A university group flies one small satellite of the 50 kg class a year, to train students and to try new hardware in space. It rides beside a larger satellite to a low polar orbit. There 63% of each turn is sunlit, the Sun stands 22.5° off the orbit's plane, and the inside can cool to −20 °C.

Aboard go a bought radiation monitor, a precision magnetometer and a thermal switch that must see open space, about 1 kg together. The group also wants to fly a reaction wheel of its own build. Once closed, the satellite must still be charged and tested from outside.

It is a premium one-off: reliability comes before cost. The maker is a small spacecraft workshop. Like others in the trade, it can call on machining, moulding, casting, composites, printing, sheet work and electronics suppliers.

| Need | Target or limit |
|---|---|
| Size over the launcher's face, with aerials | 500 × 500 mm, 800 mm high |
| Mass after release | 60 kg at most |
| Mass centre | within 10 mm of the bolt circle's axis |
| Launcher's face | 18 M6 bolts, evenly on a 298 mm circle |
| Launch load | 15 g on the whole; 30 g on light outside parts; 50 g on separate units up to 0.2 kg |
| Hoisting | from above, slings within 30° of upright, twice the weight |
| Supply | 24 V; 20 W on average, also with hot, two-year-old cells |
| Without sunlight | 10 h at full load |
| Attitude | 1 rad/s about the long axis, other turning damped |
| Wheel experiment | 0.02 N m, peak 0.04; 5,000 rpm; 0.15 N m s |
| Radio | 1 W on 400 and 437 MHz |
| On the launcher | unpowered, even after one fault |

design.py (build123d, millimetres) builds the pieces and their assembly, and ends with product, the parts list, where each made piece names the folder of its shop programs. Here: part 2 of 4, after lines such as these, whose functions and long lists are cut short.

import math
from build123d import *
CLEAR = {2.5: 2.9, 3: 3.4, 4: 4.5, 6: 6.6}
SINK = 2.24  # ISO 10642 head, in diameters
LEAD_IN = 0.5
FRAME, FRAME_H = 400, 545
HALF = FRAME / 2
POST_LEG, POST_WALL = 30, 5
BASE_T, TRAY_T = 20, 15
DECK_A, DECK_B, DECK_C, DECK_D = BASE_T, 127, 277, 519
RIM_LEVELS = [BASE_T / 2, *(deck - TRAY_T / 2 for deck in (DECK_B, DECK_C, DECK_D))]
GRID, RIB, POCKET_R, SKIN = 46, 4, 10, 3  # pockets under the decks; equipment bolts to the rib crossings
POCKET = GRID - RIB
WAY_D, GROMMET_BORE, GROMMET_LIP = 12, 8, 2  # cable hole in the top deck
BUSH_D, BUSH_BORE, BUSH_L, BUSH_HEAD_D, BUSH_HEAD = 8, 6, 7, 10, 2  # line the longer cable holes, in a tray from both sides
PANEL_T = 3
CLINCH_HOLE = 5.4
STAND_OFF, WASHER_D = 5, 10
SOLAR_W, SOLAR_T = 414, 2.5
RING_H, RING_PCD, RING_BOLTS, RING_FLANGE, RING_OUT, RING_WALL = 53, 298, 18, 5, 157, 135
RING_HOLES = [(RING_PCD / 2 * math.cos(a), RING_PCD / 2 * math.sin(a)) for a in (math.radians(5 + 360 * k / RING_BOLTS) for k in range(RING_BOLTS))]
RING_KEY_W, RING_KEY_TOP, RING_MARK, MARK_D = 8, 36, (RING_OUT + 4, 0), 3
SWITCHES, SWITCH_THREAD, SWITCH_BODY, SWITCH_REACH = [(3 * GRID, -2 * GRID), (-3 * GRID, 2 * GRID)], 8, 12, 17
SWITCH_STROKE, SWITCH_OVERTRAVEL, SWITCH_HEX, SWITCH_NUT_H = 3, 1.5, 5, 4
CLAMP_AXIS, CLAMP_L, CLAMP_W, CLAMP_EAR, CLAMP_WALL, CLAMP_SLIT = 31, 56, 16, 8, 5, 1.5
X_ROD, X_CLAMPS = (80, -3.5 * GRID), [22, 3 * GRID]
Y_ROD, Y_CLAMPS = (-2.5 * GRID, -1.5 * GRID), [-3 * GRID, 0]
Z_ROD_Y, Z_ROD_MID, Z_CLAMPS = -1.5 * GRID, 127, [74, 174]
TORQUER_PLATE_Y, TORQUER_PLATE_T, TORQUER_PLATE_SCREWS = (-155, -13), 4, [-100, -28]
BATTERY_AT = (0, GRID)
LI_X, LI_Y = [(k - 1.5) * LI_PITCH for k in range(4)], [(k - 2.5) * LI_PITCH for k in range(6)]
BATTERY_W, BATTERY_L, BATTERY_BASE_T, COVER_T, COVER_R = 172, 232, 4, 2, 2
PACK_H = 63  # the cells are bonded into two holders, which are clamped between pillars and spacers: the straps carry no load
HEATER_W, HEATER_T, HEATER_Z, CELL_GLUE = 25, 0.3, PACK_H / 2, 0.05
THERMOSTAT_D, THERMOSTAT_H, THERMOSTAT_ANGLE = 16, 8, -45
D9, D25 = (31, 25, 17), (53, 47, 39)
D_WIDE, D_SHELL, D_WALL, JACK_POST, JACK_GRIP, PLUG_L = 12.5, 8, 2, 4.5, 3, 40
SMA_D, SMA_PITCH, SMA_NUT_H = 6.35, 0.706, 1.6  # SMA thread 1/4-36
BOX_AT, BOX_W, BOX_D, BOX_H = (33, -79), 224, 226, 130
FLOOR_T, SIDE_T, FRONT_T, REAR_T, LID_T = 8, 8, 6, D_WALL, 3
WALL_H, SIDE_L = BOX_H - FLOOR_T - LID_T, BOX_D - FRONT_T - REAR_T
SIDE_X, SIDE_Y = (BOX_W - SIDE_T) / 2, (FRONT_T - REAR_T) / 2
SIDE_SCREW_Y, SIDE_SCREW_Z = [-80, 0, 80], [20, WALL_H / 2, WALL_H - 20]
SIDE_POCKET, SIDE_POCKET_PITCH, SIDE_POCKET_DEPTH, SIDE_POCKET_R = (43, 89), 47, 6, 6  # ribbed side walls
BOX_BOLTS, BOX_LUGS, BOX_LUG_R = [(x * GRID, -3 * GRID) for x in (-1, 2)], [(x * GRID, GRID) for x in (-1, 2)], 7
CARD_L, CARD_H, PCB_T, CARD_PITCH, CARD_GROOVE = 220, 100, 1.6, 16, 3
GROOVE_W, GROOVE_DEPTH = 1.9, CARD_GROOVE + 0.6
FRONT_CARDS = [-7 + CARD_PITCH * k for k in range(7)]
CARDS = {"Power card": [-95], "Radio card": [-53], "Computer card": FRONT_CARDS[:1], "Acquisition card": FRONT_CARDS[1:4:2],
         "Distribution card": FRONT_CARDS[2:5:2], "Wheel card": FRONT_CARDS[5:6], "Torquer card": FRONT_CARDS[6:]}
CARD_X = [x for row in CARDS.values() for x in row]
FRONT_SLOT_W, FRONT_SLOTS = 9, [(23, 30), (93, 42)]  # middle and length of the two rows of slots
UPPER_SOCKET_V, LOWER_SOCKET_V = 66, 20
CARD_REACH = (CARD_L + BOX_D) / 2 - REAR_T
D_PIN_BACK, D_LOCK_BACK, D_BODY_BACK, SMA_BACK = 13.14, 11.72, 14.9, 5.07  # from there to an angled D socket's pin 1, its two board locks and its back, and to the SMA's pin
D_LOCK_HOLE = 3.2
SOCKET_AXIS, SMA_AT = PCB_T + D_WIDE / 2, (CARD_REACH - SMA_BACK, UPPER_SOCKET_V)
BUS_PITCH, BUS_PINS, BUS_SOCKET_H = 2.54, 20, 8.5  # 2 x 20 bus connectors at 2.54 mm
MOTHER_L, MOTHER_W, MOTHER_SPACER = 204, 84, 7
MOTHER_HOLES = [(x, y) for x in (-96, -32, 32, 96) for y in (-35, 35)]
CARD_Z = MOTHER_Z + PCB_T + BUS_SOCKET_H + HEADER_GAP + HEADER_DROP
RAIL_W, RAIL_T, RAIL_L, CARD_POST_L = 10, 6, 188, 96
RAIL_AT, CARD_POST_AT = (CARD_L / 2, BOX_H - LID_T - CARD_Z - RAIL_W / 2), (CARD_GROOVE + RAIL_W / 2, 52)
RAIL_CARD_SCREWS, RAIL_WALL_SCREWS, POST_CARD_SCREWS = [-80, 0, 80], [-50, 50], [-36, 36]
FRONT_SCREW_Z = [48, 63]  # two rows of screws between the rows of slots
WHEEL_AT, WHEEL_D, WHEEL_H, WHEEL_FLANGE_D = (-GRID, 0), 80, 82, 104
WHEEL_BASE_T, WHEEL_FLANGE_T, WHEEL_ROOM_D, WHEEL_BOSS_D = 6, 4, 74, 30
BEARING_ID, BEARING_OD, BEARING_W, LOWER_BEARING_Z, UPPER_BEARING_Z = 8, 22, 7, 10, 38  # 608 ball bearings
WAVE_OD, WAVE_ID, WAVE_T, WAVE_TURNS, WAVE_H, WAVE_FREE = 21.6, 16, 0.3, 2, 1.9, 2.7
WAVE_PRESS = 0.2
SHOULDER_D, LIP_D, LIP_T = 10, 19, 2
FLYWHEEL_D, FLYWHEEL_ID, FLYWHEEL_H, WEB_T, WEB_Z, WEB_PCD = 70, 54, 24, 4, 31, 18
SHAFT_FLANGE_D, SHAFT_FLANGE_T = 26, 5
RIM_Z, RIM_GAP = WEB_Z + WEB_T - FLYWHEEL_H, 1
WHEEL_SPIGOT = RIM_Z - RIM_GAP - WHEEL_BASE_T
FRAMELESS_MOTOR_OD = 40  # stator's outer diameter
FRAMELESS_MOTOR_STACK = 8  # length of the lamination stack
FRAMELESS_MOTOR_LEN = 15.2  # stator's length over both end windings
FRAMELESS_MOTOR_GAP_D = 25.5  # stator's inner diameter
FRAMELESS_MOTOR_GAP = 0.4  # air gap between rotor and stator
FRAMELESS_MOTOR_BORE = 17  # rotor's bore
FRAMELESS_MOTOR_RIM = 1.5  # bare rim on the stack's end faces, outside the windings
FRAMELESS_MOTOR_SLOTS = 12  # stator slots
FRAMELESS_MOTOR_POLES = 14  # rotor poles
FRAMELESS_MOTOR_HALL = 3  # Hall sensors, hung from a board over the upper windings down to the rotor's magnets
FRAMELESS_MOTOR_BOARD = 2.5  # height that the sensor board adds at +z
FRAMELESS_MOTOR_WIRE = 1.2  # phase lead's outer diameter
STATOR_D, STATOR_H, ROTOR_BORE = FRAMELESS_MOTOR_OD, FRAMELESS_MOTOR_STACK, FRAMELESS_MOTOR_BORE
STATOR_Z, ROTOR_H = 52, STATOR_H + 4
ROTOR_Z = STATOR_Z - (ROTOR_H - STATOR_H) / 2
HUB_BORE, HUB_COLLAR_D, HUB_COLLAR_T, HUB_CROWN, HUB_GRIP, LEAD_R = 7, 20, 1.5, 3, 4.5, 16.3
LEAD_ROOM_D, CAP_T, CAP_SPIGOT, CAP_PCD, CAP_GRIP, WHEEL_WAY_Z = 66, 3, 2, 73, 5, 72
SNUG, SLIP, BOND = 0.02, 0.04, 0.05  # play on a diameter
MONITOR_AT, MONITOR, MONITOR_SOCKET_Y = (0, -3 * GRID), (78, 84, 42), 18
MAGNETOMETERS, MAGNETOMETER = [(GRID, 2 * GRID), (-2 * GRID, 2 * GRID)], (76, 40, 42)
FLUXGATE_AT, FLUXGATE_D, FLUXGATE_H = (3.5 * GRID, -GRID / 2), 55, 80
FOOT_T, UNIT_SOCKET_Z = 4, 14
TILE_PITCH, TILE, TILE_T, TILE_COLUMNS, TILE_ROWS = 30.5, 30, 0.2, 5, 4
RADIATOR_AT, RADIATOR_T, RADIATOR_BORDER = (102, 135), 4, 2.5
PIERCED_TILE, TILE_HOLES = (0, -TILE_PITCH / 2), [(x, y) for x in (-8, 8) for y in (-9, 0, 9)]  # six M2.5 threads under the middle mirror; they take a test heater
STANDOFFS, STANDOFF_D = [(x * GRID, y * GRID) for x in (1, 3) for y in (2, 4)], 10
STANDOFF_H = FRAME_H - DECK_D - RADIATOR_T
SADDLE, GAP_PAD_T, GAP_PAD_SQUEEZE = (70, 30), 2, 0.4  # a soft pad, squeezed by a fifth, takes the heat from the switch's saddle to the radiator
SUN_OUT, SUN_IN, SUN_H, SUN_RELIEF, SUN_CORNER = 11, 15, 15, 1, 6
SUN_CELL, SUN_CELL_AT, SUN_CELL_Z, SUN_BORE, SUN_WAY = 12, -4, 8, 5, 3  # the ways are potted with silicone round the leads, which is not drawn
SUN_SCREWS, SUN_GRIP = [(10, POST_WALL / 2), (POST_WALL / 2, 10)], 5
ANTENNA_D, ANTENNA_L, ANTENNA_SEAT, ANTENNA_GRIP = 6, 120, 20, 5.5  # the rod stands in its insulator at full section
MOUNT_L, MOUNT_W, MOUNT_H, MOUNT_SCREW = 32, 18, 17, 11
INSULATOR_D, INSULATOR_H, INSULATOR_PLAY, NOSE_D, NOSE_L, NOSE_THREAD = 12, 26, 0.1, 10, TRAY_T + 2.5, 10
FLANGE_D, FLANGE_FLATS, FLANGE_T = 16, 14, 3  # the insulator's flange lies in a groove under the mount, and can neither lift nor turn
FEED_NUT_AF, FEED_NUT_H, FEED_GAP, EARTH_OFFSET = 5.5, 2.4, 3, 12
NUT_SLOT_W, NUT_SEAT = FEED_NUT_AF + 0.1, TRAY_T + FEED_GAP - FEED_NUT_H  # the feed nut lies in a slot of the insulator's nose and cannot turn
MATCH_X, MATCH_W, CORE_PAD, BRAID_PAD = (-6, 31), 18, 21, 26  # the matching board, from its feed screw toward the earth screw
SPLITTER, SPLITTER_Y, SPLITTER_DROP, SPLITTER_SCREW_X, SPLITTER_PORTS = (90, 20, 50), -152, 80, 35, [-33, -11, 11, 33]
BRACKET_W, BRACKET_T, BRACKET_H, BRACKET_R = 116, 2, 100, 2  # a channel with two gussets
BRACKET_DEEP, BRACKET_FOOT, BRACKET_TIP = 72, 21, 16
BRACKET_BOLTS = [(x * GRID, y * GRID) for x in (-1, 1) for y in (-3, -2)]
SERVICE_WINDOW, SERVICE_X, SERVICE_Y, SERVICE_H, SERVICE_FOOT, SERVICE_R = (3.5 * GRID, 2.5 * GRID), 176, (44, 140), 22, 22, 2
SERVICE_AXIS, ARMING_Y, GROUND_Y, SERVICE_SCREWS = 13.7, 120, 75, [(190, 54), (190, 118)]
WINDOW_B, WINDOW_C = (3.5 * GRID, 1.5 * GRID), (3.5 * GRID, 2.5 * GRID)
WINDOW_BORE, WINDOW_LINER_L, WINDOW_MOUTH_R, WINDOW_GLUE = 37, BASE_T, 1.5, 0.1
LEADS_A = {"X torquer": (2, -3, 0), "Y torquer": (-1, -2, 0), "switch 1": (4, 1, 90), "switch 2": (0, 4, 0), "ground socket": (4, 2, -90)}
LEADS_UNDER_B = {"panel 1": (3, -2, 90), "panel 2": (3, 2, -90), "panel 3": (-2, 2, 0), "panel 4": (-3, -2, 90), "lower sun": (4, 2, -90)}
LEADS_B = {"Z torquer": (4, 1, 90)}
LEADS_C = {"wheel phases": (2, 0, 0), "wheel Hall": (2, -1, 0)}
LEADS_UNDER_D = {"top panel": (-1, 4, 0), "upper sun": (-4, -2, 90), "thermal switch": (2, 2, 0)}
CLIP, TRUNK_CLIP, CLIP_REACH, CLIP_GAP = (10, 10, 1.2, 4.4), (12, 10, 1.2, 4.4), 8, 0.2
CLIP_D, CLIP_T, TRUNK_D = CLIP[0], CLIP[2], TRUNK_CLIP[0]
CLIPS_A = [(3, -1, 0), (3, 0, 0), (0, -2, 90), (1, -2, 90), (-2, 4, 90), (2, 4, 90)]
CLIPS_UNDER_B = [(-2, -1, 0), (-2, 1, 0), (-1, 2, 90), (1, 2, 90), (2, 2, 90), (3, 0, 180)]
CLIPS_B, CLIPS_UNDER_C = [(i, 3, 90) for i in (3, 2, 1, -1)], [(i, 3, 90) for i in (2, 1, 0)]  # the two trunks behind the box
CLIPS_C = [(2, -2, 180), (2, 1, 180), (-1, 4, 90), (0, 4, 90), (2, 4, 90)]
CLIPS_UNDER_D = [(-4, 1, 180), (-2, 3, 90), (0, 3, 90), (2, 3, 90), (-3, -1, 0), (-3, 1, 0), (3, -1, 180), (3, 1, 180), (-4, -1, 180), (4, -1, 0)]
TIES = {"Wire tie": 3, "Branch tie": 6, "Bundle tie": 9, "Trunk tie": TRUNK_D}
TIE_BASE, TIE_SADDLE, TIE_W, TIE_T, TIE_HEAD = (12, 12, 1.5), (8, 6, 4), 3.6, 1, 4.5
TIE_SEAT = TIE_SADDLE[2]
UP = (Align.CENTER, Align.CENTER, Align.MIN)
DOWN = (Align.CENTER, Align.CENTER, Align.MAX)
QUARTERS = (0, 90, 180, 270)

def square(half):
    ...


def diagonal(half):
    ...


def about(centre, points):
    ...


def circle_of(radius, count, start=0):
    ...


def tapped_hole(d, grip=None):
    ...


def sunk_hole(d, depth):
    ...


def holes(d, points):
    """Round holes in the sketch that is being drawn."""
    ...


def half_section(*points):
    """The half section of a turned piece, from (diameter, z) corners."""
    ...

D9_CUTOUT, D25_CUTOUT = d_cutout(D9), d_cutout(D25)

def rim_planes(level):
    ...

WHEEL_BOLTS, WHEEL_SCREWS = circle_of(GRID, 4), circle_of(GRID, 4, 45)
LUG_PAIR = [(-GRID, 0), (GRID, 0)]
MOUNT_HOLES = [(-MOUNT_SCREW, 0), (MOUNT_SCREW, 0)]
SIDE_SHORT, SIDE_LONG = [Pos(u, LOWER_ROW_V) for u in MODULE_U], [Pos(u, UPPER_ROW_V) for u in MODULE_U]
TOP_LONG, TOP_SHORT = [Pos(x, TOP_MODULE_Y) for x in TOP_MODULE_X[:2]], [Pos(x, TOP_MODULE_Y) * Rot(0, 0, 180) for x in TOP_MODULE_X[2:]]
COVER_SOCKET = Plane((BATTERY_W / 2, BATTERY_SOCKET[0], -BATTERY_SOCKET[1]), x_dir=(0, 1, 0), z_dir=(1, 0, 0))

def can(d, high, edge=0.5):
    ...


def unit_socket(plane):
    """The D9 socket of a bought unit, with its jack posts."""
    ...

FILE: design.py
SERVICE_SOCKETS = [Plane((0, y, -SERVICE_AXIS), x_dir=(0, 1, 0), z_dir=(1, 0, 0)) for y in (ARMING_Y, GROUND_Y)]


def make_service_plate():
    """An angle under the base tray: its foot lies along +x, and its leg hangs down with its socket face at x = 0."""
    with BuildPart() as plate:
        with BuildSketch(Plane.XZ.offset(-SERVICE_Y[1])):
            with Locations((-D_WALL, 0)):
                RectangleRounded(2 * SERVICE_H, 2 * SERVICE_H, SERVICE_R + D_WALL, align=(Align.MIN, Align.MAX))
                Rectangle(SERVICE_FOOT + D_WALL, SERVICE_H, align=(Align.MIN, Align.MAX), mode=Mode.INTERSECT)
            with Locations((0, -D_WALL)):
                RectangleRounded(2 * SERVICE_H, 2 * SERVICE_H, SERVICE_R, align=(Align.MIN, Align.MAX), mode=Mode.SUBTRACT)
        extrude(amount=SERVICE_Y[1] - SERVICE_Y[0])
        with Locations(*about((-SERVICE_X, 0), SERVICE_SCREWS)):
            Hole(CLEAR[4] / 2)
        for plane, cutout in zip(SERVICE_SOCKETS, (D9_CUTOUT, D25_CUTOUT)):
            with BuildSketch(plane):
                add(cutout)
            extrude(amount=-D_WALL, mode=Mode.SUBTRACT)
    return plate.part


def make_grommet():
    """Its origin lies in the deck's upper face."""
    lip = WAY_D + 2 * GROMMET_LIP
    with BuildPart() as grommet:
        revolve(half_section((GROMMET_BORE, GROMMET_LIP), (lip, GROMMET_LIP), (lip, 0), (WAY_D, 0), (WAY_D, -SKIN), (lip, -SKIN), (lip, -SKIN - GROMMET_LIP),
                             (GROMMET_BORE, -SKIN - GROMMET_LIP)), Axis.Z)
        fillet(grommet.edges().filter_by(GeomType.CIRCLE).group_by(SortBy.RADIUS)[-1], 0.4 * GROMMET_LIP)
    return grommet.part


BUSH_OUTSIDE = [(BUSH_D - BOND - 2 * LEAD_IN, -BUSH_L), (BUSH_D - BOND, LEAD_IN - BUSH_L), (BUSH_D - BOND, 0), (BUSH_HEAD_D, 0), (BUSH_HEAD_D, BUSH_HEAD)]


def make_cable_bush():
    """Its origin lies under its head."""
    with BuildPart() as bush:
        revolve(half_section((BUSH_BORE, -BUSH_L), *BUSH_OUTSIDE, (BUSH_BORE + 2 * LEAD_IN, BUSH_HEAD), (BUSH_BORE, BUSH_HEAD - LEAD_IN)), Axis.Z)
    return bush.part


def p_clip(d, wide, thick, hole):
    """The screw hole is the origin; the cable runs along y on the -x side."""
    reach, middle = d / 2 + CLIP_REACH, d / 2 + thick
    with BuildPart() as clip:
        with BuildSketch(Plane.XZ):
            with Locations((-reach, middle)):
                Circle(middle)
            with Locations((-reach, 0)):
                Rectangle(reach + wide / 2, 2 * thick + CLIP_GAP, align=Align.MIN)
            holes(d, [(-reach, middle)])
        extrude(amount=wide / 2, both=True)
        Hole(hole / 2)
    return clip.part


WINDOW_BORE_R = POCKET_R - (POCKET - WINDOW_BORE) / 2


def make_window_liner():
    """Flush in the base tray; in the thinner trays it stands out alike on both sides."""
    with BuildPart() as liner:
        with BuildSketch():
            RectangleRounded(POCKET - 2 * WINDOW_GLUE, POCKET - 2 * WINDOW_GLUE, POCKET_R - WINDOW_GLUE)
            RectangleRounded(WINDOW_BORE, WINDOW_BORE, WINDOW_BORE_R, mode=Mode.SUBTRACT)
        extrude(amount=WINDOW_LINER_L / 2, both=True)
        fillet([edge for end in liner.faces().filter_by(Axis.Z) for edge in end.inner_wires()[0].edges()], WINDOW_MOUTH_R)
    return liner.part


def cable_tie(d):
    """A tie, drawn tight round a bundle that runs along x, on the saddle of its base."""
    with BuildPart() as tie:
        Box(*TIE_BASE, align=UP)
        Box(*TIE_SADDLE, align=UP)
        with Locations((0, 0, TIE_SEAT + d)):
            Box(TIE_HEAD, TIE_HEAD, TIE_HEAD - TIE_T, align=UP)
        with Locations(Pos(0, 0, TIE_SEAT + d / 2) * Rot(0, 90, 0)):
            Cylinder(d / 2 + TIE_T, TIE_W)
            Cylinder(d / 2 + 0.1, TIE_BASE[0], mode=Mode.SUBTRACT)
    return tie.part


# ======== Electronics box; its origin is the middle of the floor's underside

SIDE_FIXINGS = [(x, SIDE_Y + y) for x in (-SIDE_X, SIDE_X) for y in SIDE_SCREW_Y]
END_FIXINGS = [(x, z) for x in (-SIDE_X, SIDE_X) for z in SIDE_SCREW_Z]
FLOOR_BOLTS, FLOOR_LUGS = (about((-BOX_AT[0], -BOX_AT[1]), points) for points in (BOX_BOLTS, BOX_LUGS))
SIDE_POCKETS = [((k - 1.5) * SIDE_POCKET_PITCH, 0) for k in range(4)]
SIDE_EDGE_HOLES = ([Plane((x, s * WALL_H / 2, SIDE_T / 2), z_dir=(0, s, 0)).location for x in SIDE_SCREW_Y for s in (-1, 1)]
                   + [Plane((s * SIDE_L / 2, z - WALL_H / 2, SIDE_T / 2), z_dir=(s, 0, 0)).location for z in SIDE_SCREW_Z for s in (-1, 1)])
UPPER_SOCKET_Z, LOWER_SOCKET_Z = (CARD_Z - FLOOR_T + v for v in (UPPER_SOCKET_V, LOWER_SOCKET_V))
D25_CARDS = [x for x in CARD_X if x not in CARDS["Radio card"]]
CARD_HOLES = about(RAIL_AT, [(u, 0) for u in RAIL_CARD_SCREWS]) + about(CARD_POST_AT, [(0, v) for v in POST_CARD_SCREWS])
POST_WALL_SCREWS = [z + FLOOR_T - CARD_Z - CARD_POST_AT[1] for z in FRONT_SCREW_Z]
FRONT_CARD_FIXINGS, LID_CARD_FIXINGS = ([(x + PCB_T + RAIL_T / 2, at) for x in CARD_X for at in row] for row in (FRONT_SCREW_Z, RAIL_WALL_SCREWS))


def make_box_floor():
    with BuildPart() as floor:
        with BuildSketch() as plan:
            Rectangle(BOX_W, BOX_D)
            with Locations(*[(x, y - BOX_LUG_R) for x, y in FLOOR_LUGS]):
                SlotCenterToCenter(2 * BOX_LUG_R, 2 * BOX_LUG_R, rotation=90)
            fillet([v for v in plan.vertices() if abs(v.Y - BOX_D / 2) < 0.01 and abs(v.X) < BOX_W / 2 - 0.01], 6)
            holes(CLEAR[4], FLOOR_LUGS)
            holes(4, FLOOR_BOLTS)
            holes(3, MOTHER_HOLES)
        extrude(amount=FLOOR_T)
        with Locations(*[Pos(x, y) * Rot(180, 0, 0) for x, y in SIDE_FIXINGS]):
            sunk_hole(3, FLOOR_T)
    return floor.part


def make_box_side():
    with BuildPart() as side:
        Box(SIDE_L, WALL_H, SIDE_T, align=UP)
        with BuildSketch(Plane.XY.offset(SIDE_T)):
            with Locations(*SIDE_POCKETS):
                RectangleRounded(*SIDE_POCKET, SIDE_POCKET_R)
        extrude(amount=-SIDE_POCKET_DEPTH, mode=Mode.SUBTRACT)
        with Locations(*SIDE_EDGE_HOLES):
            tapped_hole(3)
    return side.part


def make_box_front():
    """Drawn as seen from outside, its inner face at z = 0. The cards' edges show through the slots."""
    with BuildPart() as front:
        with BuildSketch():
            Rectangle(BOX_W, WALL_H, align=(Align.CENTER, Align.MIN))
            holes(CLEAR[3], END_FIXINGS + FRONT_CARD_FIXINGS)
            for z, long in FRONT_SLOTS:
                with Locations(*[(x + PCB_T / 2, z) for x in FRONT_CARDS]):
                    SlotOverall(long, FRONT_SLOT_W, rotation=90, mode=Mode.SUBTRACT)
        extrude(amount=FRONT_T)
        with Locations(*[(x + PCB_T / 2, WALL_H / 2) for x in CARD_X]):
            Box(GROOVE_W, WALL_H, GROOVE_DEPTH, align=UP, mode=Mode.SUBTRACT)  # card guides
    return front.part


def make_box_rear():
    """Drawn as seen from inside, its outer face at z = 0. The wide side of each D faces away from its card, as on a right-angle socket."""
    with BuildPart() as rear:
        with BuildSketch():
            Rectangle(BOX_W, WALL_H, align=(Align.CENTER, Align.MIN))
            holes(CLEAR[3], END_FIXINGS)
            with Locations(*[Pos(x + SOCKET_AXIS, UPPER_SOCKET_Z) * Rot(0, 0, 90) for x in D25_CARDS]):
                add(D25_CUTOUT, mode=Mode.SUBTRACT)
            with Locations(Pos(CARDS["Power card"][0] + SOCKET_AXIS, LOWER_SOCKET_Z) * Rot(0, 0, 90)):
                add(D9_CUTOUT, mode=Mode.SUBTRACT)
            holes(SMA_D + 0.25, [(CARDS["Radio card"][0] + SOCKET_AXIS, UPPER_SOCKET_Z)])
        extrude(amount=REAR_T)
    return rear.part


def make_box_lid():
    with BuildPart() as lid:
        Box(BOX_W, BOX_D, LID_T, align=UP)
        with Locations(*[(x, y, LID_T) for x, y in SIDE_FIXINGS + LID_CARD_FIXINGS]):
            sunk_hole(3, LID_T)
    return lid.part


def bar_holes(card_screws, wall_screws):
    """The M3 holes through a card's rail or post: the place of each mouth, and its length."""
    return [(Pos(x, 0, RAIL_T), RAIL_T) for x in card_screws] + [(Plane((x, RAIL_W / 2, RAIL_T / 2), z_dir=(0, 1, 0)).location, RAIL_W) for x in wall_screws]


RAIL_HOLES, CARD_POST_HOLES = bar_holes(RAIL_CARD_SCREWS, RAIL_WALL_SCREWS), bar_holes(POST_CARD_SCREWS, POST_WALL_SCREWS)


def card_bar(long, threads):
    """Lies on the card at z = 0, and bears on the box with its +y face."""
    with BuildPart() as bar:
        Box(long, RAIL_W, RAIL_T, align=UP)
        for place, depth in threads:
            with Locations(place):
                Cylinder(1.5, depth, align=DOWN, mode=Mode.SUBTRACT)
    return bar.part


def make_card_rail():
    """With the lid off, its two upright threads take a puller's screws."""
    return card_bar(RAIL_L, RAIL_HOLES)


def make_card_post():
    return card_bar(CARD_POST_L, CARD_POST_HOLES)


def eurocard(*sockets):
    """The bare card that all the circuits are laid out on. sockets: the size and the height of each D socket."""
    with BuildPart() as card:
        with BuildSketch():
            Rectangle(CARD_L, CARD_H, align=Align.MIN)
            holes(3.2, CARD_HOLES)
            for size, v in sockets:
                holes(D_LOCK_HOLE, [(CARD_REACH - D_LOCK_BACK, v + s * size[1] / 2) for s in (-1, 1)])
        extrude(amount=PCB_T)
    return card.part


def make_card():
    return eurocard((D25, UPPER_SOCKET_V))


def make_power_card():
    return eurocard((D25, UPPER_SOCKET_V), (D9, LOWER_SOCKET_V))


def make_radio_card():
    with BuildPart() as card:
        add(eurocard())
        with Locations(SMA_AT, *about(SMA_AT, square(BUS_PITCH))):
            Hole(1.5 / 2)  # for the SMA socket's legs
    return card.part


def make_motherboard():
    with BuildPart() as board:
        with BuildSketch():
            Rectangle(MOTHER_L, MOTHER_W)
            holes(3.2, MOTHER_HOLES)
        extrude(amount=PCB_T)
    return board.part


def sleeve(outside, bore, long):
    with BuildPart() as part:
        Cylinder(outside / 2, long, align=UP)
        Hole(bore / 2)
    return part.part


# ======== Reaction wheel; each turned piece is drawn at its height over the deck

WHEEL_SEAT_Z, WHEEL_BOSS_Z = LOWER_BEARING_Z - WAVE_H, LOWER_BEARING_Z + BEARING_W
LIP_Z, HUB_TOP = UPPER_BEARING_Z + BEARING_W, ROTOR_Z + ROTOR_H
SHAFT_TOP = HUB_TOP - HUB_CROWN - 0.5  # short of the crown, so that the hub's screw clamps the hub on the upper bearing
WEB_HOLES, CAP_HOLES = circle_of(WEB_PCD / 2, 3), circle_of(CAP_PCD / 2, 4, 45)
E = LEAD_IN
# half sections as (diameter, z): the outside from the bottom up, then the bore from the top down
WHEEL_BASE_OUTSIDE = [(WHEEL_FLANGE_D, 0), (WHEEL_FLANGE_D, WHEEL_BASE_T), (WHEEL_ROOM_D - SLIP, WHEEL_BASE_T), (WHEEL_ROOM_D - SLIP, WHEEL_BASE_T + WHEEL_SPIGOT - E),
                      (WHEEL_ROOM_D - SLIP - 2 * E, WHEEL_BASE_T + WHEEL_SPIGOT), (WHEEL_BOSS_D, WHEEL_BASE_T + WHEEL_SPIGOT), (WHEEL_BOSS_D, WHEEL_BOSS_Z)]
WHEEL_BASE_BORE = [(BEARING_OD + 2 * E, WHEEL_BOSS_Z), (BEARING_OD + SNUG, WHEEL_BOSS_Z - E), (BEARING_OD + SNUG, WHEEL_SEAT_Z), (12, WHEEL_SEAT_Z), (12, 0)]
HOUSING_OUTSIDE = [(WHEEL_FLANGE_D, WHEEL_BASE_T), (WHEEL_FLANGE_D, WHEEL_BASE_T + WHEEL_FLANGE_T), (WHEEL_D, WHEEL_BASE_T + WHEEL_FLANGE_T), (WHEEL_D, WHEEL_H)]
HOUSING_UPPER_BORE = [(LEAD_ROOM_D + 2 * E, WHEEL_H), (LEAD_ROOM_D, WHEEL_H - E), (LEAD_ROOM_D, STATOR_Z + STATOR_H), (STATOR_D + BOND + 2 * E, STATOR_Z + STATOR_H),
                      (STATOR_D + BOND, STATOR_Z + STATOR_H - E), (STATOR_D + BOND, STATOR_Z), (STATOR_D - 1.5, STATOR_Z), (STATOR_D - 1.5, LIP_Z + LIP_T), (LIP_D, LIP_Z + LIP_T)]
HOUSING_LOWER_BORE = [(LIP_D, LIP_Z), (BEARING_OD + SNUG, LIP_Z), (BEARING_OD + SNUG, UPPER_BEARING_Z + E), (BEARING_OD + 2 * E, UPPER_BEARING_Z), (WHEEL_ROOM_D, UPPER_BEARING_Z),
                      (WHEEL_ROOM_D, WHEEL_BASE_T + E), (WHEEL_ROOM_D + 2 * E, WHEEL_BASE_T)]
CAP_OUTSIDE = [(LEAD_ROOM_D - 0.1 - 2 * E, WHEEL_H - CAP_SPIGOT), (LEAD_ROOM_D - 0.1, WHEEL_H - CAP_SPIGOT + E), (LEAD_ROOM_D - 0.1, WHEEL_H), (WHEEL_D, WHEEL_H),
               (WHEEL_D, WHEEL_H + CAP_T)]
SHAFT_LOWER = [(BEARING_ID - 2 * E, LOWER_BEARING_Z), (BEARING_ID, LOWER_BEARING_Z + E), (BEARING_ID, WHEEL_BOSS_Z), (SHOULDER_D, WHEEL_BOSS_Z),
               (SHOULDER_D, WEB_Z - SHAFT_FLANGE_T), (SHAFT_FLANGE_D, WEB_Z - SHAFT_FLANGE_T)]
SHAFT_UPPER = [(SHAFT_FLANGE_D, WEB_Z), (SHOULDER_D - SNUG, WEB_Z), (SHOULDER_D - SNUG, UPPER_BEARING_Z), (BEARING_ID, UPPER_BEARING_Z), (BEARING_ID, LIP_Z - 0.8),
               (HUB_BORE - SNUG, LIP_Z - 0.3), (HUB_BORE - SNUG, SHAFT_TOP - E), (HUB_BORE - SNUG - 2 * E, SHAFT_TOP)]
FLYWHEEL_OUTSIDE = [(FLYWHEEL_D - 2 * E, RIM_Z), (FLYWHEEL_D, RIM_Z + E), (FLYWHEEL_D, WEB_Z + WEB_T - E), (FLYWHEEL_D - 2 * E, WEB_Z + WEB_T)]
FLYWHEEL_BORE = [(SHOULDER_D, WEB_Z + WEB_T), (SHOULDER_D, WEB_Z + E), (SHOULDER_D + 2 * E, WEB_Z), (FLYWHEEL_ID, WEB_Z), (FLYWHEEL_ID, RIM_Z)]
HUB_NOSE = [(SHOULDER_D, LIP_Z), (SHOULDER_D, ROTOR_Z - HUB_COLLAR_T), (HUB_COLLAR_D, ROTOR_Z - HUB_COLLAR_T)]
HUB_SEAT = [(HUB_COLLAR_D, ROTOR_Z), (ROTOR_BORE - 0.03, ROTOR_Z), (ROTOR_BORE - 0.03, HUB_TOP - E), (ROTOR_BORE - 0.03 - 2 * E, HUB_TOP)]
HUB_INSIDE = [(CLEAR[3], HUB_TOP), (CLEAR[3], HUB_TOP - HUB_CROWN), (HUB_BORE, HUB_TOP - HUB_CROWN), (HUB_BORE, LIP_Z + 0.3), (HUB_BORE + 0.6, LIP_Z)]


def make_wheel_base():
    with BuildPart() as base:
        revolve(half_section(*WHEEL_BASE_OUTSIDE, *WHEEL_BASE_BORE), Axis.Z)
        with Locations(*WHEEL_BOLTS):
            Hole(CLEAR[4] / 2)
        with Locations(*WHEEL_SCREWS):
            Hole(1.5)
    return base.part


def make_wheel_housing():
    with BuildPart() as housing:
        revolve(half_section(*HOUSING_OUTSIDE, *HOUSING_UPPER_BORE, *HOUSING_LOWER_BORE), Axis.Z)
        with Locations(*WHEEL_BOLTS):
            Hole(CLEAR[4] / 2)
        with Locations(*WHEEL_SCREWS):
            Hole(CLEAR[3] / 2)
        with Locations(*[(x, y, WHEEL_H) for x, y in CAP_HOLES]):
            tapped_hole(3, CAP_GRIP)
        with Locations(Plane((0, 0, WHEEL_WAY_Z), z_dir=(1, 0, 0))):
            Cylinder(BUSH_D / 2, WHEEL_D, align=UP, mode=Mode.SUBTRACT)  # cable way and vent
    return housing.part


def make_wheel_cap():
    with BuildPart() as cap:
        revolve(half_section((0, WHEEL_H - CAP_SPIGOT), *CAP_OUTSIDE, (0, WHEEL_H + CAP_T)), Axis.Z)
        with Locations(*CAP_HOLES):
            Hole(CLEAR[3] / 2)
    return cap.part


def make_wheel_shaft():
    with BuildPart() as shaft:
        revolve(half_section((0, LOWER_BEARING_Z), *SHAFT_LOWER, *SHAFT_UPPER, (0, SHAFT_TOP)), Axis.Z)
        with Locations(*WEB_HOLES):
            Hole(1.5)
        with Locations((0, 0, SHAFT_TOP)):
            tapped_hole(3, HUB_GRIP)
    return shaft.part


def make_flywheel():
    with BuildPart() as flywheel:
        revolve(half_section(*FLYWHEEL_OUTSIDE, *FLYWHEEL_BORE), Axis.Z)
        with Locations(*WEB_HOLES):
            Hole(CLEAR[3] / 2)
    return flywheel.part


def make_rotor_hub():
    with BuildPart() as hub:
        revolve(half_section(*HUB_NOSE, *HUB_SEAT, *HUB_INSIDE), Axis.Z)
    return hub.part


def make_frameless_motor_stack():
    with BuildPart() as stack:
        with Locations((0, 0, FRAMELESS_MOTOR_STACK / 2)):
            Cylinder(FRAMELESS_MOTOR_OD / 2, FRAMELESS_MOTOR_STACK)
            Cylinder(FRAMELESS_MOTOR_GAP_D / 2, FRAMELESS_MOTOR_STACK, mode=Mode.SUBTRACT)
        with Locations((0, 0, FRAMELESS_MOTOR_STACK / 2)):
            with PolarLocations(FRAMELESS_MOTOR_GAP_D / 2, FRAMELESS_MOTOR_SLOTS):
                Box(2.4, 1.2, FRAMELESS_MOTOR_STACK, mode=Mode.SUBTRACT)  # slot mouths between the teeth
    return stack.part

def make_frameless_motor_windings():
    tall = (FRAMELESS_MOTOR_LEN - FRAMELESS_MOTOR_STACK) / 2
    outer, inner = FRAMELESS_MOTOR_OD / 2 - FRAMELESS_MOTOR_RIM, FRAMELESS_MOTOR_GAP_D / 2 + 1.3
    with BuildPart() as windings:
        for z in (-tall / 2, FRAMELESS_MOTOR_STACK + tall / 2):
            with Locations((0, 0, z)):
                Cylinder(outer, tall)
                Cylinder(inner, tall, mode=Mode.SUBTRACT)
        ends = windings.edges().filter_by(GeomType.CIRCLE).group_by(Axis.Z)
        chamfer(ends[0] + ends[-1], tall * 0.3)
        for z in (-tall, FRAMELESS_MOTOR_STACK + tall):
            with Locations((0, 0, z)):
                with PolarLocations((outer + inner) / 2, FRAMELESS_MOTOR_SLOTS):
                    Box(outer - inner + 2, 0.5 + FRAMELESS_MOTOR_OD / 150, tall * 1.5, mode=Mode.SUBTRACT)  # between the coils
    return windings.part


def make_frameless_motor_rotor():
    outer = FRAMELESS_MOTOR_GAP_D / 2 - FRAMELESS_MOTOR_GAP
    with BuildPart() as rotor:
        with Locations((0, 0, FRAMELESS_MOTOR_STACK / 2)):
            Cylinder(outer, FRAMELESS_MOTOR_STACK + 4)  # the magnets stand 2 mm out at each end
            Cylinder(FRAMELESS_MOTOR_BORE / 2, FRAMELESS_MOTOR_STACK + 4, mode=Mode.SUBTRACT)
            with PolarLocations(outer, FRAMELESS_MOTOR_POLES):
                Box((outer - FRAMELESS_MOTOR_BORE / 2) * 1.1, 0.5, FRAMELESS_MOTOR_STACK + 4, mode=Mode.SUBTRACT)  # between the magnets
    return rotor.part


def make_frameless_motor_leads():
    top = (FRAMELESS_MOTOR_LEN + FRAMELESS_MOTOR_STACK) / 2
    mid = (FRAMELESS_MOTOR_OD / 2 - FRAMELESS_MOTOR_RIM + FRAMELESS_MOTOR_GAP_D / 2 + 1.3) / 2
    with BuildPart() as leads:
        for k in (-1, 0, 1):  # three phases; the first 15 mm of about 300
            with Locations(Location((0, 0, 0), (0, 0, 180 + (k + 0.5) * 360 / FRAMELESS_MOTOR_SLOTS)) * Location((mid, 0, top + 7.5))):
                Cylinder(FRAMELESS_MOTOR_WIRE / 2, 15)
        if FRAMELESS_MOTOR_HALL:
            with BuildPart(mode=Mode.ADD):
                with Locations((0, 0, top + 0.6)):
                    Cylinder(mid + 2, 1.2)
                    Cylinder(FRAMELESS_MOTOR_GAP_D / 2 + 0.4, 1.2, mode=Mode.SUBTRACT)
                    Box(FRAMELESS_MOTOR_OD, FRAMELESS_MOTOR_OD, 9, align=(Align.MAX, Align.CENTER, Align.CENTER), mode=Mode.SUBTRACT)
                for k in (-1, 0, 1):  # the sensors reach down beside the magnets' ends, 120 electrical degrees apart
                    with Locations(Location((0, 0, 0), (0, 0, k * 240 / FRAMELESS_MOTOR_POLES)) * Location((FRAMELESS_MOTOR_GAP_D / 2 + 0.65, 0, FRAMELESS_MOTOR_STACK + 0.2))):
                        Box(1, 2.8, top + 0.8 - FRAMELESS_MOTOR_STACK, align=(Align.CENTER, Align.CENTER, Align.MIN))
                for k in (-2, -1, 0, 1, 2):
                    with Locations((mid, k * 1.4, top + FRAMELESS_MOTOR_BOARD / 2)):
                        Box(1.2, 1.2, FRAMELESS_MOTOR_BOARD)  # pads of the five thin sensor leads
    return leads.part


def bearing_ring(outside, bore):
    with BuildPart() as ring:
        Cylinder(outside / 2, BEARING_W, align=UP)
        Hole(bore / 2)
        chamfer([e for e in ring.edges().filter_by(GeomType.CIRCLE) if 2 * e.radius in (BEARING_ID, BEARING_OD)], 0.25)
    return ring.part


def make_wave_washer():
    """Its nested turns are drawn as one"""
    thick = WAVE_TURNS * WAVE_T
    wave = (WAVE_H + WAVE_PRESS - thick) / 2
    rims = [Edge.make_spline([(x, y, wave + wave * math.cos(3 * math.atan2(y, x))) for x, y in circle_of(d / 2, 36)], periodic=True) for d in (WAVE_ID, WAVE_OD)]
    with BuildPart() as washer:
        extrude(Face.make_surface_from_curves(*rims), amount=thick, dir=(0, 0, 1))
    return washer.part


# ======== Experiments and sensors

MONITOR_SOCKET, MONITOR_TEST_SOCKET = (Plane((MONITOR[0] / 2, s * MONITOR_SOCKET_Y, UNIT_SOCKET_Z), x_dir=(0, 1, 0), z_dir=(1, 0, 0)) for s in (1, -1))
MAGNETOMETER_SOCKET = Plane((0, MAGNETOMETER[1] / 2, UNIT_SOCKET_Z), x_dir=(-1, 0, 0), z_dir=(0, 1, 0))
FLUXGATE_SOCKET = Plane((0, FLUXGATE_D / 2 + 2.5, UNIT_SOCKET_Z), x_dir=(-1, 0, 0), z_dir=(0, 1, 0))


def make_radiation_monitor():
    with BuildPart() as monitor:
        with BuildSketch():
            RectangleRounded(2 * GRID + 12, 2 * GRID + 12, 6)
            holes(CLEAR[4], square(GRID))
        extrude(amount=FOOT_T)
        with BuildSketch():
            RectangleRounded(*MONITOR[:2], 4)
        extrude(amount=MONITOR[2] - 3)
        with BuildSketch(Plane.XY.offset(MONITOR[2] - 3)):
            RectangleRounded(MONITOR[0] + 4, MONITOR[1] + 4, 5)
        extrude(amount=3)
        with Locations((0, 0, MONITOR[2])), GridLocations(MONITOR[0] - 8, MONITOR[1] - 8, 2, 2):
            Cylinder(2.5, 1.5, align=UP)
        unit_socket(MONITOR_SOCKET)
        unit_socket(MONITOR_TEST_SOCKET)
    return monitor.part


def make_magnetometer():
    with BuildPart() as meter:
        with BuildSketch():
            SlotCenterToCenter(2 * GRID, 12)
            holes(CLEAR[4], LUG_PAIR)
        extrude(amount=FOOT_T)
        with BuildSketch():
            RectangleRounded(*MAGNETOMETER[:2], 3)
        extrude(amount=MAGNETOMETER[2])
        unit_socket(MAGNETOMETER_SOCKET)
    return meter.part


def make_precision_magnetometer():
    with BuildPart() as meter:
        Cylinder(FLUXGATE_D / 2, FLUXGATE_H, align=UP)
        chamfer(meter.edges().sort_by(Axis.Z)[-1], 1.5)
        with BuildSketch():
            RectangleRounded(FLUXGATE_D + 5, FLUXGATE_D + 5, 6)
            holes(CLEAR[4], diagonal(GRID / 2))
        extrude(amount=FOOT_T)
        with Locations(FLUXGATE_SOCKET):
            Box(D9[0], 20, 10, align=DOWN)
        unit_socket(FLUXGATE_SOCKET)
    return meter.part


SADDLE_Z = STANDOFF_H - GAP_PAD_T + GAP_PAD_SQUEEZE


def make_thermal_switch():
    """Its foot takes heat from the deck, and its saddle gives it to the radiator through the gap pad."""
    with BuildPart() as switch:
        with BuildSketch():
            RectangleRounded(2 * GRID + 12, 30, 5)
            holes(CLEAR[4], LUG_PAIR)
        extrude(amount=FOOT_T)
        with Locations((0, 0, 11)):
            Cylinder(8, 64, rotation=(0, 90, 0))
        Box(20, 24, SADDLE_Z, align=UP)
        with Locations((0, 0, SADDLE_Z)):
            Box(*SADDLE, 2, align=DOWN)
    return switch.part


RADIATOR_HOLES = about((-RADIATOR_AT[0], -RADIATOR_AT[1]), STANDOFFS)


def make_radiator():
    with BuildPart() as radiator:
        with BuildSketch() as plan:
            Rectangle(TILE_COLUMNS * TILE_PITCH + 2 * RADIATOR_BORDER, TILE_ROWS * TILE_PITCH + 2 * RADIATOR_BORDER)
            with Locations(((TILE_COLUMNS / 2 - 1) * TILE_PITCH, (TILE_ROWS / 2 - 1) * TILE_PITCH)):
                Rectangle(2 * TILE_PITCH, 2 * TILE_PITCH, align=Align.MIN, mode=Mode.SUBTRACT)  # room for an antenna
            fillet(plan.vertices(), 1)
            holes(3, RADIATOR_HOLES)  # screwed from under the tray, so that no mirror covers a screw's head
            holes(2.5, about(PIERCED_TILE, TILE_HOLES))
        extrude(amount=RADIATOR_T)
    return radiator.part


def make_pierced_tile():
    with BuildPart() as tile:
        Box(TILE, TILE, TILE_T, align=UP)
        with Locations(*TILE_HOLES):
            Hole(CLEAR[3] / 2)
    return tile.part


def make_radiator_standoff():
    return sleeve(STANDOFF_D, CLEAR[3], STANDOFF_H)


SUN_FACES = [Plane((SUN_CELL_AT, SUN_CELL_AT, SUN_H)), Plane((-SUN_OUT, SUN_CELL_AT, SUN_CELL_Z), z_dir=(-1, 0, 0)), Plane((SUN_CELL_AT, -SUN_OUT, SUN_CELL_Z), z_dir=(0, -1, 0))]
SUN_EXIT = Plane((SUN_IN - SUN_CORNER / 2, SUN_IN - SUN_CORNER / 2, SUN_CELL_Z), z_dir=(1, 1, 0))
SUN_BORE_DEPTH = SUN_H - SUN_CELL_Z + SUN_WAY
# mouth and length of the ways from the side cells and from the cable's exit to the bore under the end cell
SUN_WAYS = [*((face, SUN_OUT + SUN_CELL_AT - 1) for face in SUN_FACES[1:]), (SUN_EXIT, math.sqrt(2) * (SUN_EXIT.origin.X - SUN_CELL_AT) - 1)]


def make_sun_block():
    with BuildPart() as part:
        with BuildSketch() as plan:
            with Locations((-SUN_OUT, -SUN_OUT)):
                Rectangle(SUN_OUT + SUN_IN, SUN_OUT + SUN_IN, align=Align.MIN)
            chamfer(plan.vertices().sort_by(Axis((0, 0, 0), (1, 1, 0)))[-1], SUN_CORNER)
            holes(CLEAR[2.5], SUN_SCREWS)
        extrude(amount=SUN_H)
        with BuildSketch():  # the foot is relieved over the panels' edges
            Rectangle(2 * SUN_IN, 2 * SUN_IN)
            Rectangle(SUN_IN, SUN_IN, align=Align.MIN, mode=Mode.SUBTRACT)
        extrude(amount=SUN_RELIEF, mode=Mode.SUBTRACT)
        with Locations(SUN_FACES[0]):
            Cylinder(SUN_BORE / 2, SUN_BORE_DEPTH, align=DOWN, mode=Mode.SUBTRACT)
        for mouth, long in SUN_WAYS:
            with Locations(mouth):
                Cylinder(SUN_WAY / 2, long, align=DOWN, mode=Mode.SUBTRACT)
    return part.part


# ======== Antennas

def make_antenna_mount():
    with BuildPart() as mount:
        with BuildSketch():
            RectangleRounded(MOUNT_L, MOUNT_W, 4)
            holes(INSULATOR_D, [(0, 0)])
            holes(CLEAR[3], MOUNT_HOLES)
        extrude(amount=MOUNT_H)
        Box(FLANGE_FLATS, MOUNT_W, FLANGE_T, align=UP, mode=Mode.SUBTRACT)
    return mount.part


ROD_FOOT = INSULATOR_H - ANTENNA_SEAT
NOSE = [(NOSE_D - INSULATOR_PLAY - 2 * E, -NOSE_L), (NOSE_D - INSULATOR_PLAY, E - NOSE_L), (NOSE_D - INSULATOR_PLAY, 0), (FLANGE_D, 0)]
INSULATOR_BODY = [(FLANGE_D, FLANGE_T - INSULATOR_PLAY), (INSULATOR_D - INSULATOR_PLAY, FLANGE_T - INSULATOR_PLAY), (INSULATOR_D - INSULATOR_PLAY, INSULATOR_H - E),
                  (INSULATOR_D - INSULATOR_PLAY - 2 * E, INSULATOR_H)]
ROD_SEAT_D = ANTENNA_D + INSULATOR_PLAY


def make_antenna_insulator():
    """Its nose lines the hole in the top tray; its origin lies in the deck."""
    with BuildPart() as insulator:
        revolve(half_section((3, -NOSE_L), *NOSE, *INSULATOR_BODY, (ROD_SEAT_D, INSULATOR_H), (ROD_SEAT_D, ROD_FOOT), (CLEAR[3], ROD_FOOT),
                             (CLEAR[3], NOSE_THREAD - NOSE_L), (3, NOSE_THREAD - NOSE_L)), Axis.Z)
        Box(FLANGE_FLATS - INSULATOR_PLAY, 2 * FLANGE_D, 4 * INSULATOR_H, mode=Mode.INTERSECT)
        with Locations((0, 0, -NUT_SEAT)):
            Box(NUT_SLOT_W, NOSE_D, NOSE_L - NUT_SEAT, align=DOWN, mode=Mode.SUBTRACT)
    return insulator.part


def make_antenna_rod():
    long = ANTENNA_SEAT + ANTENNA_L
    with BuildPart() as rod:
        revolve(half_section((0, 0), (ANTENNA_D - 2 * E, 0), (ANTENNA_D, E), (ANTENNA_D, long - 1), (ANTENNA_D - 2, long), (0, long)), Axis.Z)
        with Locations(Rot(180, 0, 0)):
            tapped_hole(3, ANTENNA_GRIP)
    return rod.part


MATCH_HOLES = [(0, 0), (EARTH_OFFSET, 0)]


def make_matching_board():
    with BuildPart() as board:
        with BuildSketch():
            with Locations((sum(MATCH_X) / 2, 0)):
                Rectangle(MATCH_X[1] - MATCH_X[0], MATCH_W)
            holes(3.2, MATCH_HOLES)
            holes(1, [(CORE_PAD, 0)])
            holes(2, [(BRAID_PAD, 0)])
        extrude(amount=PCB_T)
    return board.part


SPLITTER_SOCKETS = [*(Pos(x, -SPLITTER[1] / 2, SPLITTER[2] / 2) for x in SPLITTER_PORTS), Pos(0, -SPLITTER[1] / 2, -SPLITTER[2] / 2) * Rot(180, 0, 0)]
SPLITTER_HOLES = [Plane((x, 0, 0), z_dir=(0, 1, 0)).location for x in (-SPLITTER_SCREW_X, SPLITTER_SCREW_X)]


def make_splitter():
    with BuildPart() as splitter:
        Box(*SPLITTER, align=(Align.CENTER, Align.MAX, Align.CENTER))
        with Locations(*SPLITTER_SOCKETS):
            Cylinder(SMA_D / 2, 8, align=UP)
        with Locations(*SPLITTER_HOLES):
            Cylinder(2, 10, align=DOWN, mode=Mode.SUBTRACT)
    return splitter.part


BRACKET_BEND = BRACKET_R + BRACKET_T
# a gusset's corners as (depth behind the web's face, drop under the tray)
GUSSET = [(BRACKET_BEND, BRACKET_BEND), (BRACKET_DEEP, BRACKET_BEND), (BRACKET_DEEP, BRACKET_TIP), (BRACKET_TIP, BRACKET_H), (BRACKET_BEND, BRACKET_H)]


def make_splitter_bracket():
    """The web's outer face is y = 0 and the feet bear at z = 0; the gussets reach along +y, and their feet are folded inward."""
    with BuildPart() as bracket:
        with BuildSketch(Plane.XY.offset(-BRACKET_H)):  # the web and its two bends
            RectangleRounded(BRACKET_W, BRACKET_H, BRACKET_BEND, align=(Align.CENTER, Align.MIN))
            with Locations((0, BRACKET_T)):
                RectangleRounded(BRACKET_W - 2 * BRACKET_T, BRACKET_H, BRACKET_R, align=(Align.CENTER, Align.MIN), mode=Mode.SUBTRACT)
            Rectangle(BRACKET_W, BRACKET_BEND, align=(Align.CENTER, Align.MIN), mode=Mode.INTERSECT)
        extrude(amount=BRACKET_H - BRACKET_BEND)
        for x in (-BRACKET_W / 2, BRACKET_W / 2 - BRACKET_T):
            with BuildSketch(Plane.YZ.offset(x)):
                Polygon(*[(y, -drop) for y, drop in GUSSET], align=None)
            extrude(amount=BRACKET_T, dir=(1, 0, 0))
        with BuildSketch(Plane.XZ.offset(-BRACKET_DEEP)):  # the feet and their bends
            RectangleRounded(BRACKET_W, BRACKET_H, BRACKET_BEND, align=(Align.CENTER, Align.MAX))
            with Locations((0, -BRACKET_T)):
                RectangleRounded(BRACKET_W - 2 * BRACKET_T, BRACKET_H, BRACKET_R, align=(Align.CENTER, Align.MAX), mode=Mode.SUBTRACT)
            Rectangle(BRACKET_W, BRACKET_BEND, align=(Align.CENTER, Align.MAX), mode=Mode.INTERSECT)
            Rectangle(BRACKET_W - 2 * BRACKET_FOOT, BRACKET_H, mode=Mode.SUBTRACT)
        extrude(amount=BRACKET_DEEP - BRACKET_BEND)
        with Locations(*about((0, -SPLITTER_Y), BRACKET_BOLTS)):
            Hole(CLEAR[4] / 2)
        with Locations(*[Pos(0, 0, -SPLITTER_DROP) * place for place in SPLITTER_HOLES]):
            Hole(CLEAR[4] / 2)
    return bracket.part


# ======== Separation ring

def make_upper_ring():
    flange, wall = RING_H - RING_FLANGE, 2 * RING_WALL
    with BuildPart() as ring:
        revolve(half_section((wall - 48, RING_H), (wall - 48, flange), (wall + 0.2, flange), (wall + 0.2, 30), (wall + 10, 30), (wall + 10, flange),
                             (2 * RING_OUT, flange), (2 * RING_OUT, RING_H)), Axis.Z)
        with Locations(*RING_HOLES):
            Hole(CLEAR[6] / 2)
        with Locations((RING_WALL, 0, RING_KEY_TOP + 0.5)):
            Box(12, RING_KEY_W + 0.4, 10, align=DOWN, mode=Mode.SUBTRACT)
    return ring.part


def make_lower_ring():
    """Stays on the launcher, with its leaves, its eight spring cartridges and its motors."""
    wall = 2 * RING_WALL
    with BuildPart() as ring:
        revolve(half_section((wall - 50, 0), (2 * RING_OUT, 0), (2 * RING_OUT, RING_FLANGE), (wall, RING_FLANGE), (wall, 42), (wall - 2, 44), (wall - 10, 44),
                             (wall - 10, RING_FLANGE), (wall - 50, RING_FLANGE)), Axis.Z)
        with Locations(*RING_HOLES):
            Hole(CLEAR[6] / 2)
        with Locations((RING_WALL + 1, 0, RING_KEY_TOP)):
            Box(6, RING_KEY_W, 10, align=DOWN)
        with Locations((0, 0, 12)), PolarLocations(RING_WALL + 1, 2 * RING_BOLTS):
            Box(6, 18, 17, align=UP)
        with PolarLocations(RING_WALL - 16, 8, 22.5):
            Cylinder(8, 36, align=UP)
            Cylinder(3, RING_H - RING_FLANGE, align=UP)
        with Locations((0, 35 - RING_WALL, 0)):
            Box(64, 40, 34, align=UP)
        for x, y in SWITCHES:  # pads that hold the switches pressed
            with Locations(Pos(x, y) * Rot(0, 0, math.degrees(math.atan2(y, x)))):
                Cylinder(7, RING_H - SWITCH_REACH, align=UP)
                Box(12, 14, RING_FLANGE, align=(Align.MAX, Align.CENTER, Align.MIN))
    return ring.part


def make_switch_body():
    """Its barrel is screwed in until the plunger is pressed by its stroke, and locked by a nut."""
    with BuildPart() as switch:
        with BuildSketch(Plane.XY.offset(-SWITCH_BODY)):
            RegularPolygon(5.5, 6, major_radius=False)
        extrude(amount=SWITCH_HEX)
        with Locations((0, 0, -SWITCH_BODY)):
            Cylinder(SWITCH_THREAD / 2, SWITCH_BODY + BASE_T + 4, align=UP)
            Cylinder(2.05, 13, align=UP, mode=Mode.SUBTRACT)
    return switch.part


def make_switch_plunger():
    return can(4, 16)


# ======== Standard fasteners; a screw's origin is the middle of the face that bears

def hex_socket(across, top, deep):
    with Locations((0, 0, top)):
        for a in (0, 60, 120):
            Box(across, across / math.sqrt(3), deep, rotation=(0, 0, a), align=DOWN, mode=Mode.SUBTRACT)


def screw(standard, d, long):
    tip = [(0, -long), (0.78 * d, -long), (d, 0.12 * d - long)]
    with BuildPart() as part:
        if standard == "ISO4762":
            head = {2.5: 4.5, 3: 5.5, 4: 7, 6: 10}[d]
            revolve(half_section(*tip, (d, 0), (head, 0), (head, 0.9 * d), (0.9 * head, d), (0, d)), Axis.Z)
            hex_socket({2.5: 2, 3: 2.5, 4: 3, 6: 5}[d], d, 0.55 * d)
        elif standard == "ISO4017":
            revolve(half_section(*tip, (d, 0), (0, 0)), Axis.Z)
            with BuildSketch():
                RegularPolygon({3: 5.5}[d] / 2, 6, major_radius=False)
            extrude(amount={3: 2}[d])
        elif standard == "ISO4026":
            revolve(half_section(*tip, (d, 0), (0, 0)), Axis.Z)
            hex_socket(d / 2, 0, 0.6 * d)
        elif standard == "ISO7380":
            with BuildSketch(Plane.XZ):
                with BuildLine():
                    Polyline((0.39 * d, 0.55 * d), (0, 0.55 * d), *[(x / 2, z) for x, z in tip], (d / 2, 0), (0.95 * d, 0), (0.95 * d, 0.08 * d))
                    RadiusArc((0.95 * d, 0.08 * d), (0.39 * d, 0.55 * d), -1.1 * d)
                make_face()
            revolve(axis=Axis.Z)
            hex_socket({2.5: 1.5, 3: 2, 4: 2.5}[d], 0.55 * d, 0.35 * d)
        else:
            revolve(half_section(*tip, (d, (1 - SINK) * d / 2), (SINK * d, 0), (0, 0)), Axis.Z)
            hex_socket({3: 2, 4: 2.5}[d], 0, 0.4 * d)
    return part.part


def nut(d, across, high):
    with BuildPart() as part:
        with BuildSketch():
            RegularPolygon(across / 2, 6, major_radius=False)
            holes(d, [(0, 0)])
        extrude(amount=high)
    return part.part


def make_lock_nut():
    with BuildPart() as part:
        add(nut(4, 7, 3.2))
        revolve(half_section((4, 3.2), (6.6, 3.2), (6.6, 4.5), (5.6, 5), (4, 5)), Axis.Z)
    return part.part


def make_clinch_nut():
    with BuildPart() as nut:
        revolve(half_section((4, -0.9), (CLINCH_HOLE, -0.9), (CLINCH_HOLE, 0), (7.9, 0), (7.9, 2), (4, 2)), Axis.Z)
    return nut.part


# ======== Where every copy stands, in the frame's coordinates

FLIP = Rot(180, 0, 0)
ON_RING = Pos(0, 0, RING_H)
FACES = rim_planes(0)  # front, right, back, left
PLATES = [face * Pos(0, 0, PANEL_T + STAND_OFF) for face in FACES]
TOP_PLATE = Pos(0, 0, DECK_D + STAND_OFF)
BATTERY = Pos(*BATTERY_AT, DECK_A + STAND_OFF)
PACK = BATTERY * Pos(0, 0, BATTERY_BASE_T)
COVER = PACK * Pos(0, 0, PACK_H + COVER_T)
THERMOSTAT = Pos(LI_X[-1], LI_Y[0], HEATER_Z) * Rot(0, 0, THERMOSTAT_ANGLE + 90) * Rot(90, 0, 0)
BOX = Pos(*BOX_AT, DECK_B)
WHEEL = Pos(*WHEEL_AT, DECK_C)
MOTOR = WHEEL * Pos(0, 0, STATOR_Z) * Rot(0, 0, 180)
SERVICE = Pos(SERVICE_X, 0, 0)
BRACKET = Pos(0, SPLITTER_Y, DECK_D - TRAY_T)
RADIATOR = Pos(*RADIATOR_AT, DECK_D + STANDOFF_H)


def frame_at(origin, x_dir, z_dir):
    return Plane(origin, x_dir=x_dir, z_dir=z_dir).location


def on(places, points, z=0, turn=Location()):
    """A copy at each point of each place."""
    return [place * Pos(x, y, z) * turn for place in (places if isinstance(places, list) else [places]) for x, y in points]


def deck(points, z, turn=Location()):
    return on(Location(), points, z, turn)


def clips(spots, z, under=False):
    return [Pos(i * GRID, j * GRID, z) * Rot(0, 0, a) * (FLIP if under else Location()) for i, j, a in spots]


def lifted(places, z):
    return [place * Pos(0, 0, z) for place in places]


def modules(side, top):
    return [plate * Pos(0, 0, SOLAR_T) * m for plate in PLATES for m in side] + [TOP_PLATE * Pos(0, 0, SOLAR_T) * m for m in top]


def card_socket(x, v):
    return BOX * frame_at((x + SOCKET_AXIS, BOX_D / 2, CARD_Z + v), (0, 0, -1), (0, 1, 0))


SHORT_MODULES, LONG_MODULES = modules(SIDE_SHORT, TOP_SHORT), modules(SIDE_LONG, TOP_LONG)
MODULES = SHORT_MODULES + LONG_MODULES
RODS = [Pos(*X_ROD, DECK_A + CLAMP_AXIS), Pos(*Y_ROD, DECK_A + CLAMP_AXIS) * Rot(0, 0, 90),
        frame_at((HALF - TORQUER_PLATE_T - CLAMP_AXIS, Z_ROD_Y, Z_ROD_MID), (0, 0, 1), (-1, 0, 0))]
CLAMPS = [rod * Pos(at - middle, 0, 0) for rod, spots, middle in zip(RODS, (X_CLAMPS, Y_CLAMPS, Z_CLAMPS), (X_ROD[0], Y_ROD[1], Z_ROD_MID)) for at in spots]
CLAMP_EARS = [(0, -GRID / 2), (0, GRID / 2)]
BOX_FRONT = BOX * frame_at((0, FRONT_T - BOX_D / 2, FLOOR_T), (1, 0, 0), (0, -1, 0))
BOX_REAR = BOX * frame_at((0, BOX_D / 2, FLOOR_T), (1, 0, 0), (0, -1, 0))
CARD_PLACES = {x: BOX * frame_at((x, -CARD_L / 2, CARD_Z), (0, 1, 0), (1, 0, 0)) for x in CARD_X}
D25_SOCKETS = [*(card_socket(x, UPPER_SOCKET_V) for x in D25_CARDS), SERVICE * SERVICE_SOCKETS[1].location]
D9_SOCKETS = [card_socket(CARDS["Power card"][0], LOWER_SOCKET_V), COVER * COVER_SOCKET.location, SERVICE * SERVICE_SOCKETS[0].location]
RADIO_SOCKET = card_socket(CARDS["Radio card"][0], UPPER_SOCKET_V)
UNIT_SOCKETS = [Pos(*MONITOR_AT, DECK_C) * MONITOR_SOCKET.location, *(Pos(*at, DECK_C) * MAGNETOMETER_SOCKET.location for at in MAGNETOMETERS),
                Pos(*FLUXGATE_AT, DECK_C) * FLUXGATE_SOCKET.location]
CORNERS = [Rot(0, 0, a) * Pos(-HALF, -HALF) for a in QUARTERS]
SUN_BLOCKS = [CORNERS[0] * Pos(0, 0, FRAME_H), CORNERS[2] * frame_at((0, 0, 0), (0, 1, 0), (0, 0, -1))]
LEAD_SETS = [dict(zip(spots, clips(spots.values(), z, under))) for spots, z, under in (
    (LEADS_A, DECK_A, False), (LEADS_UNDER_B, DECK_B - TRAY_T, True), (LEADS_B, DECK_B, False), (LEADS_C, DECK_C, False), (LEADS_UNDER_D, DECK_D - TRAY_T, True))]
LEADS = {name: place for some in LEAD_SETS for name, place in some.items()}
CLIP_SETS = [clips(CLIPS_A, DECK_A), clips(CLIPS_UNDER_B, DECK_B - TRAY_T, True), clips(CLIPS_C, DECK_C), clips(CLIPS_UNDER_D, DECK_D - TRAY_T, True)]
SMALL_CLIPS, TRUNK_CLIPS = [clip for some in CLIP_SETS for clip in some], clips(CLIPS_B, DECK_B) + clips(CLIPS_UNDER_C, DECK_C - TRAY_T, True)
WINDOWS = [Pos(*at, z) for at, z in zip((SERVICE_WINDOW, WINDOW_B, WINDOW_C), RIM_LEVELS)]
WINDOW_WALLS = [WINDOW_B[0] + s * WINDOW_BORE / 2 for s in (-1, 1)]
# where the upright bundles stand in x: in the base tray's window, in the two above it, and on the corner angle
SERVICE_RISER_X, RISER_X = WINDOW_WALLS[0] + TIE_SEAT + TIES["Bundle tie"] / 2, WINDOW_WALLS[1] - TIE_SEAT - TRUNK_D / 2
DROP_X = HALF - POST_WALL - TIE_SEAT - TIES["Branch tie"] / 2
FEED_Y = SPLITTER_Y - SPLITTER[1] / 2
ABOVE, BELOW, RIGHT, LEFT, BEHIND = (0, 0, 1), (0, 0, -1), (1, 0, 0), (-1, 0, 0), (0, 1, 0)
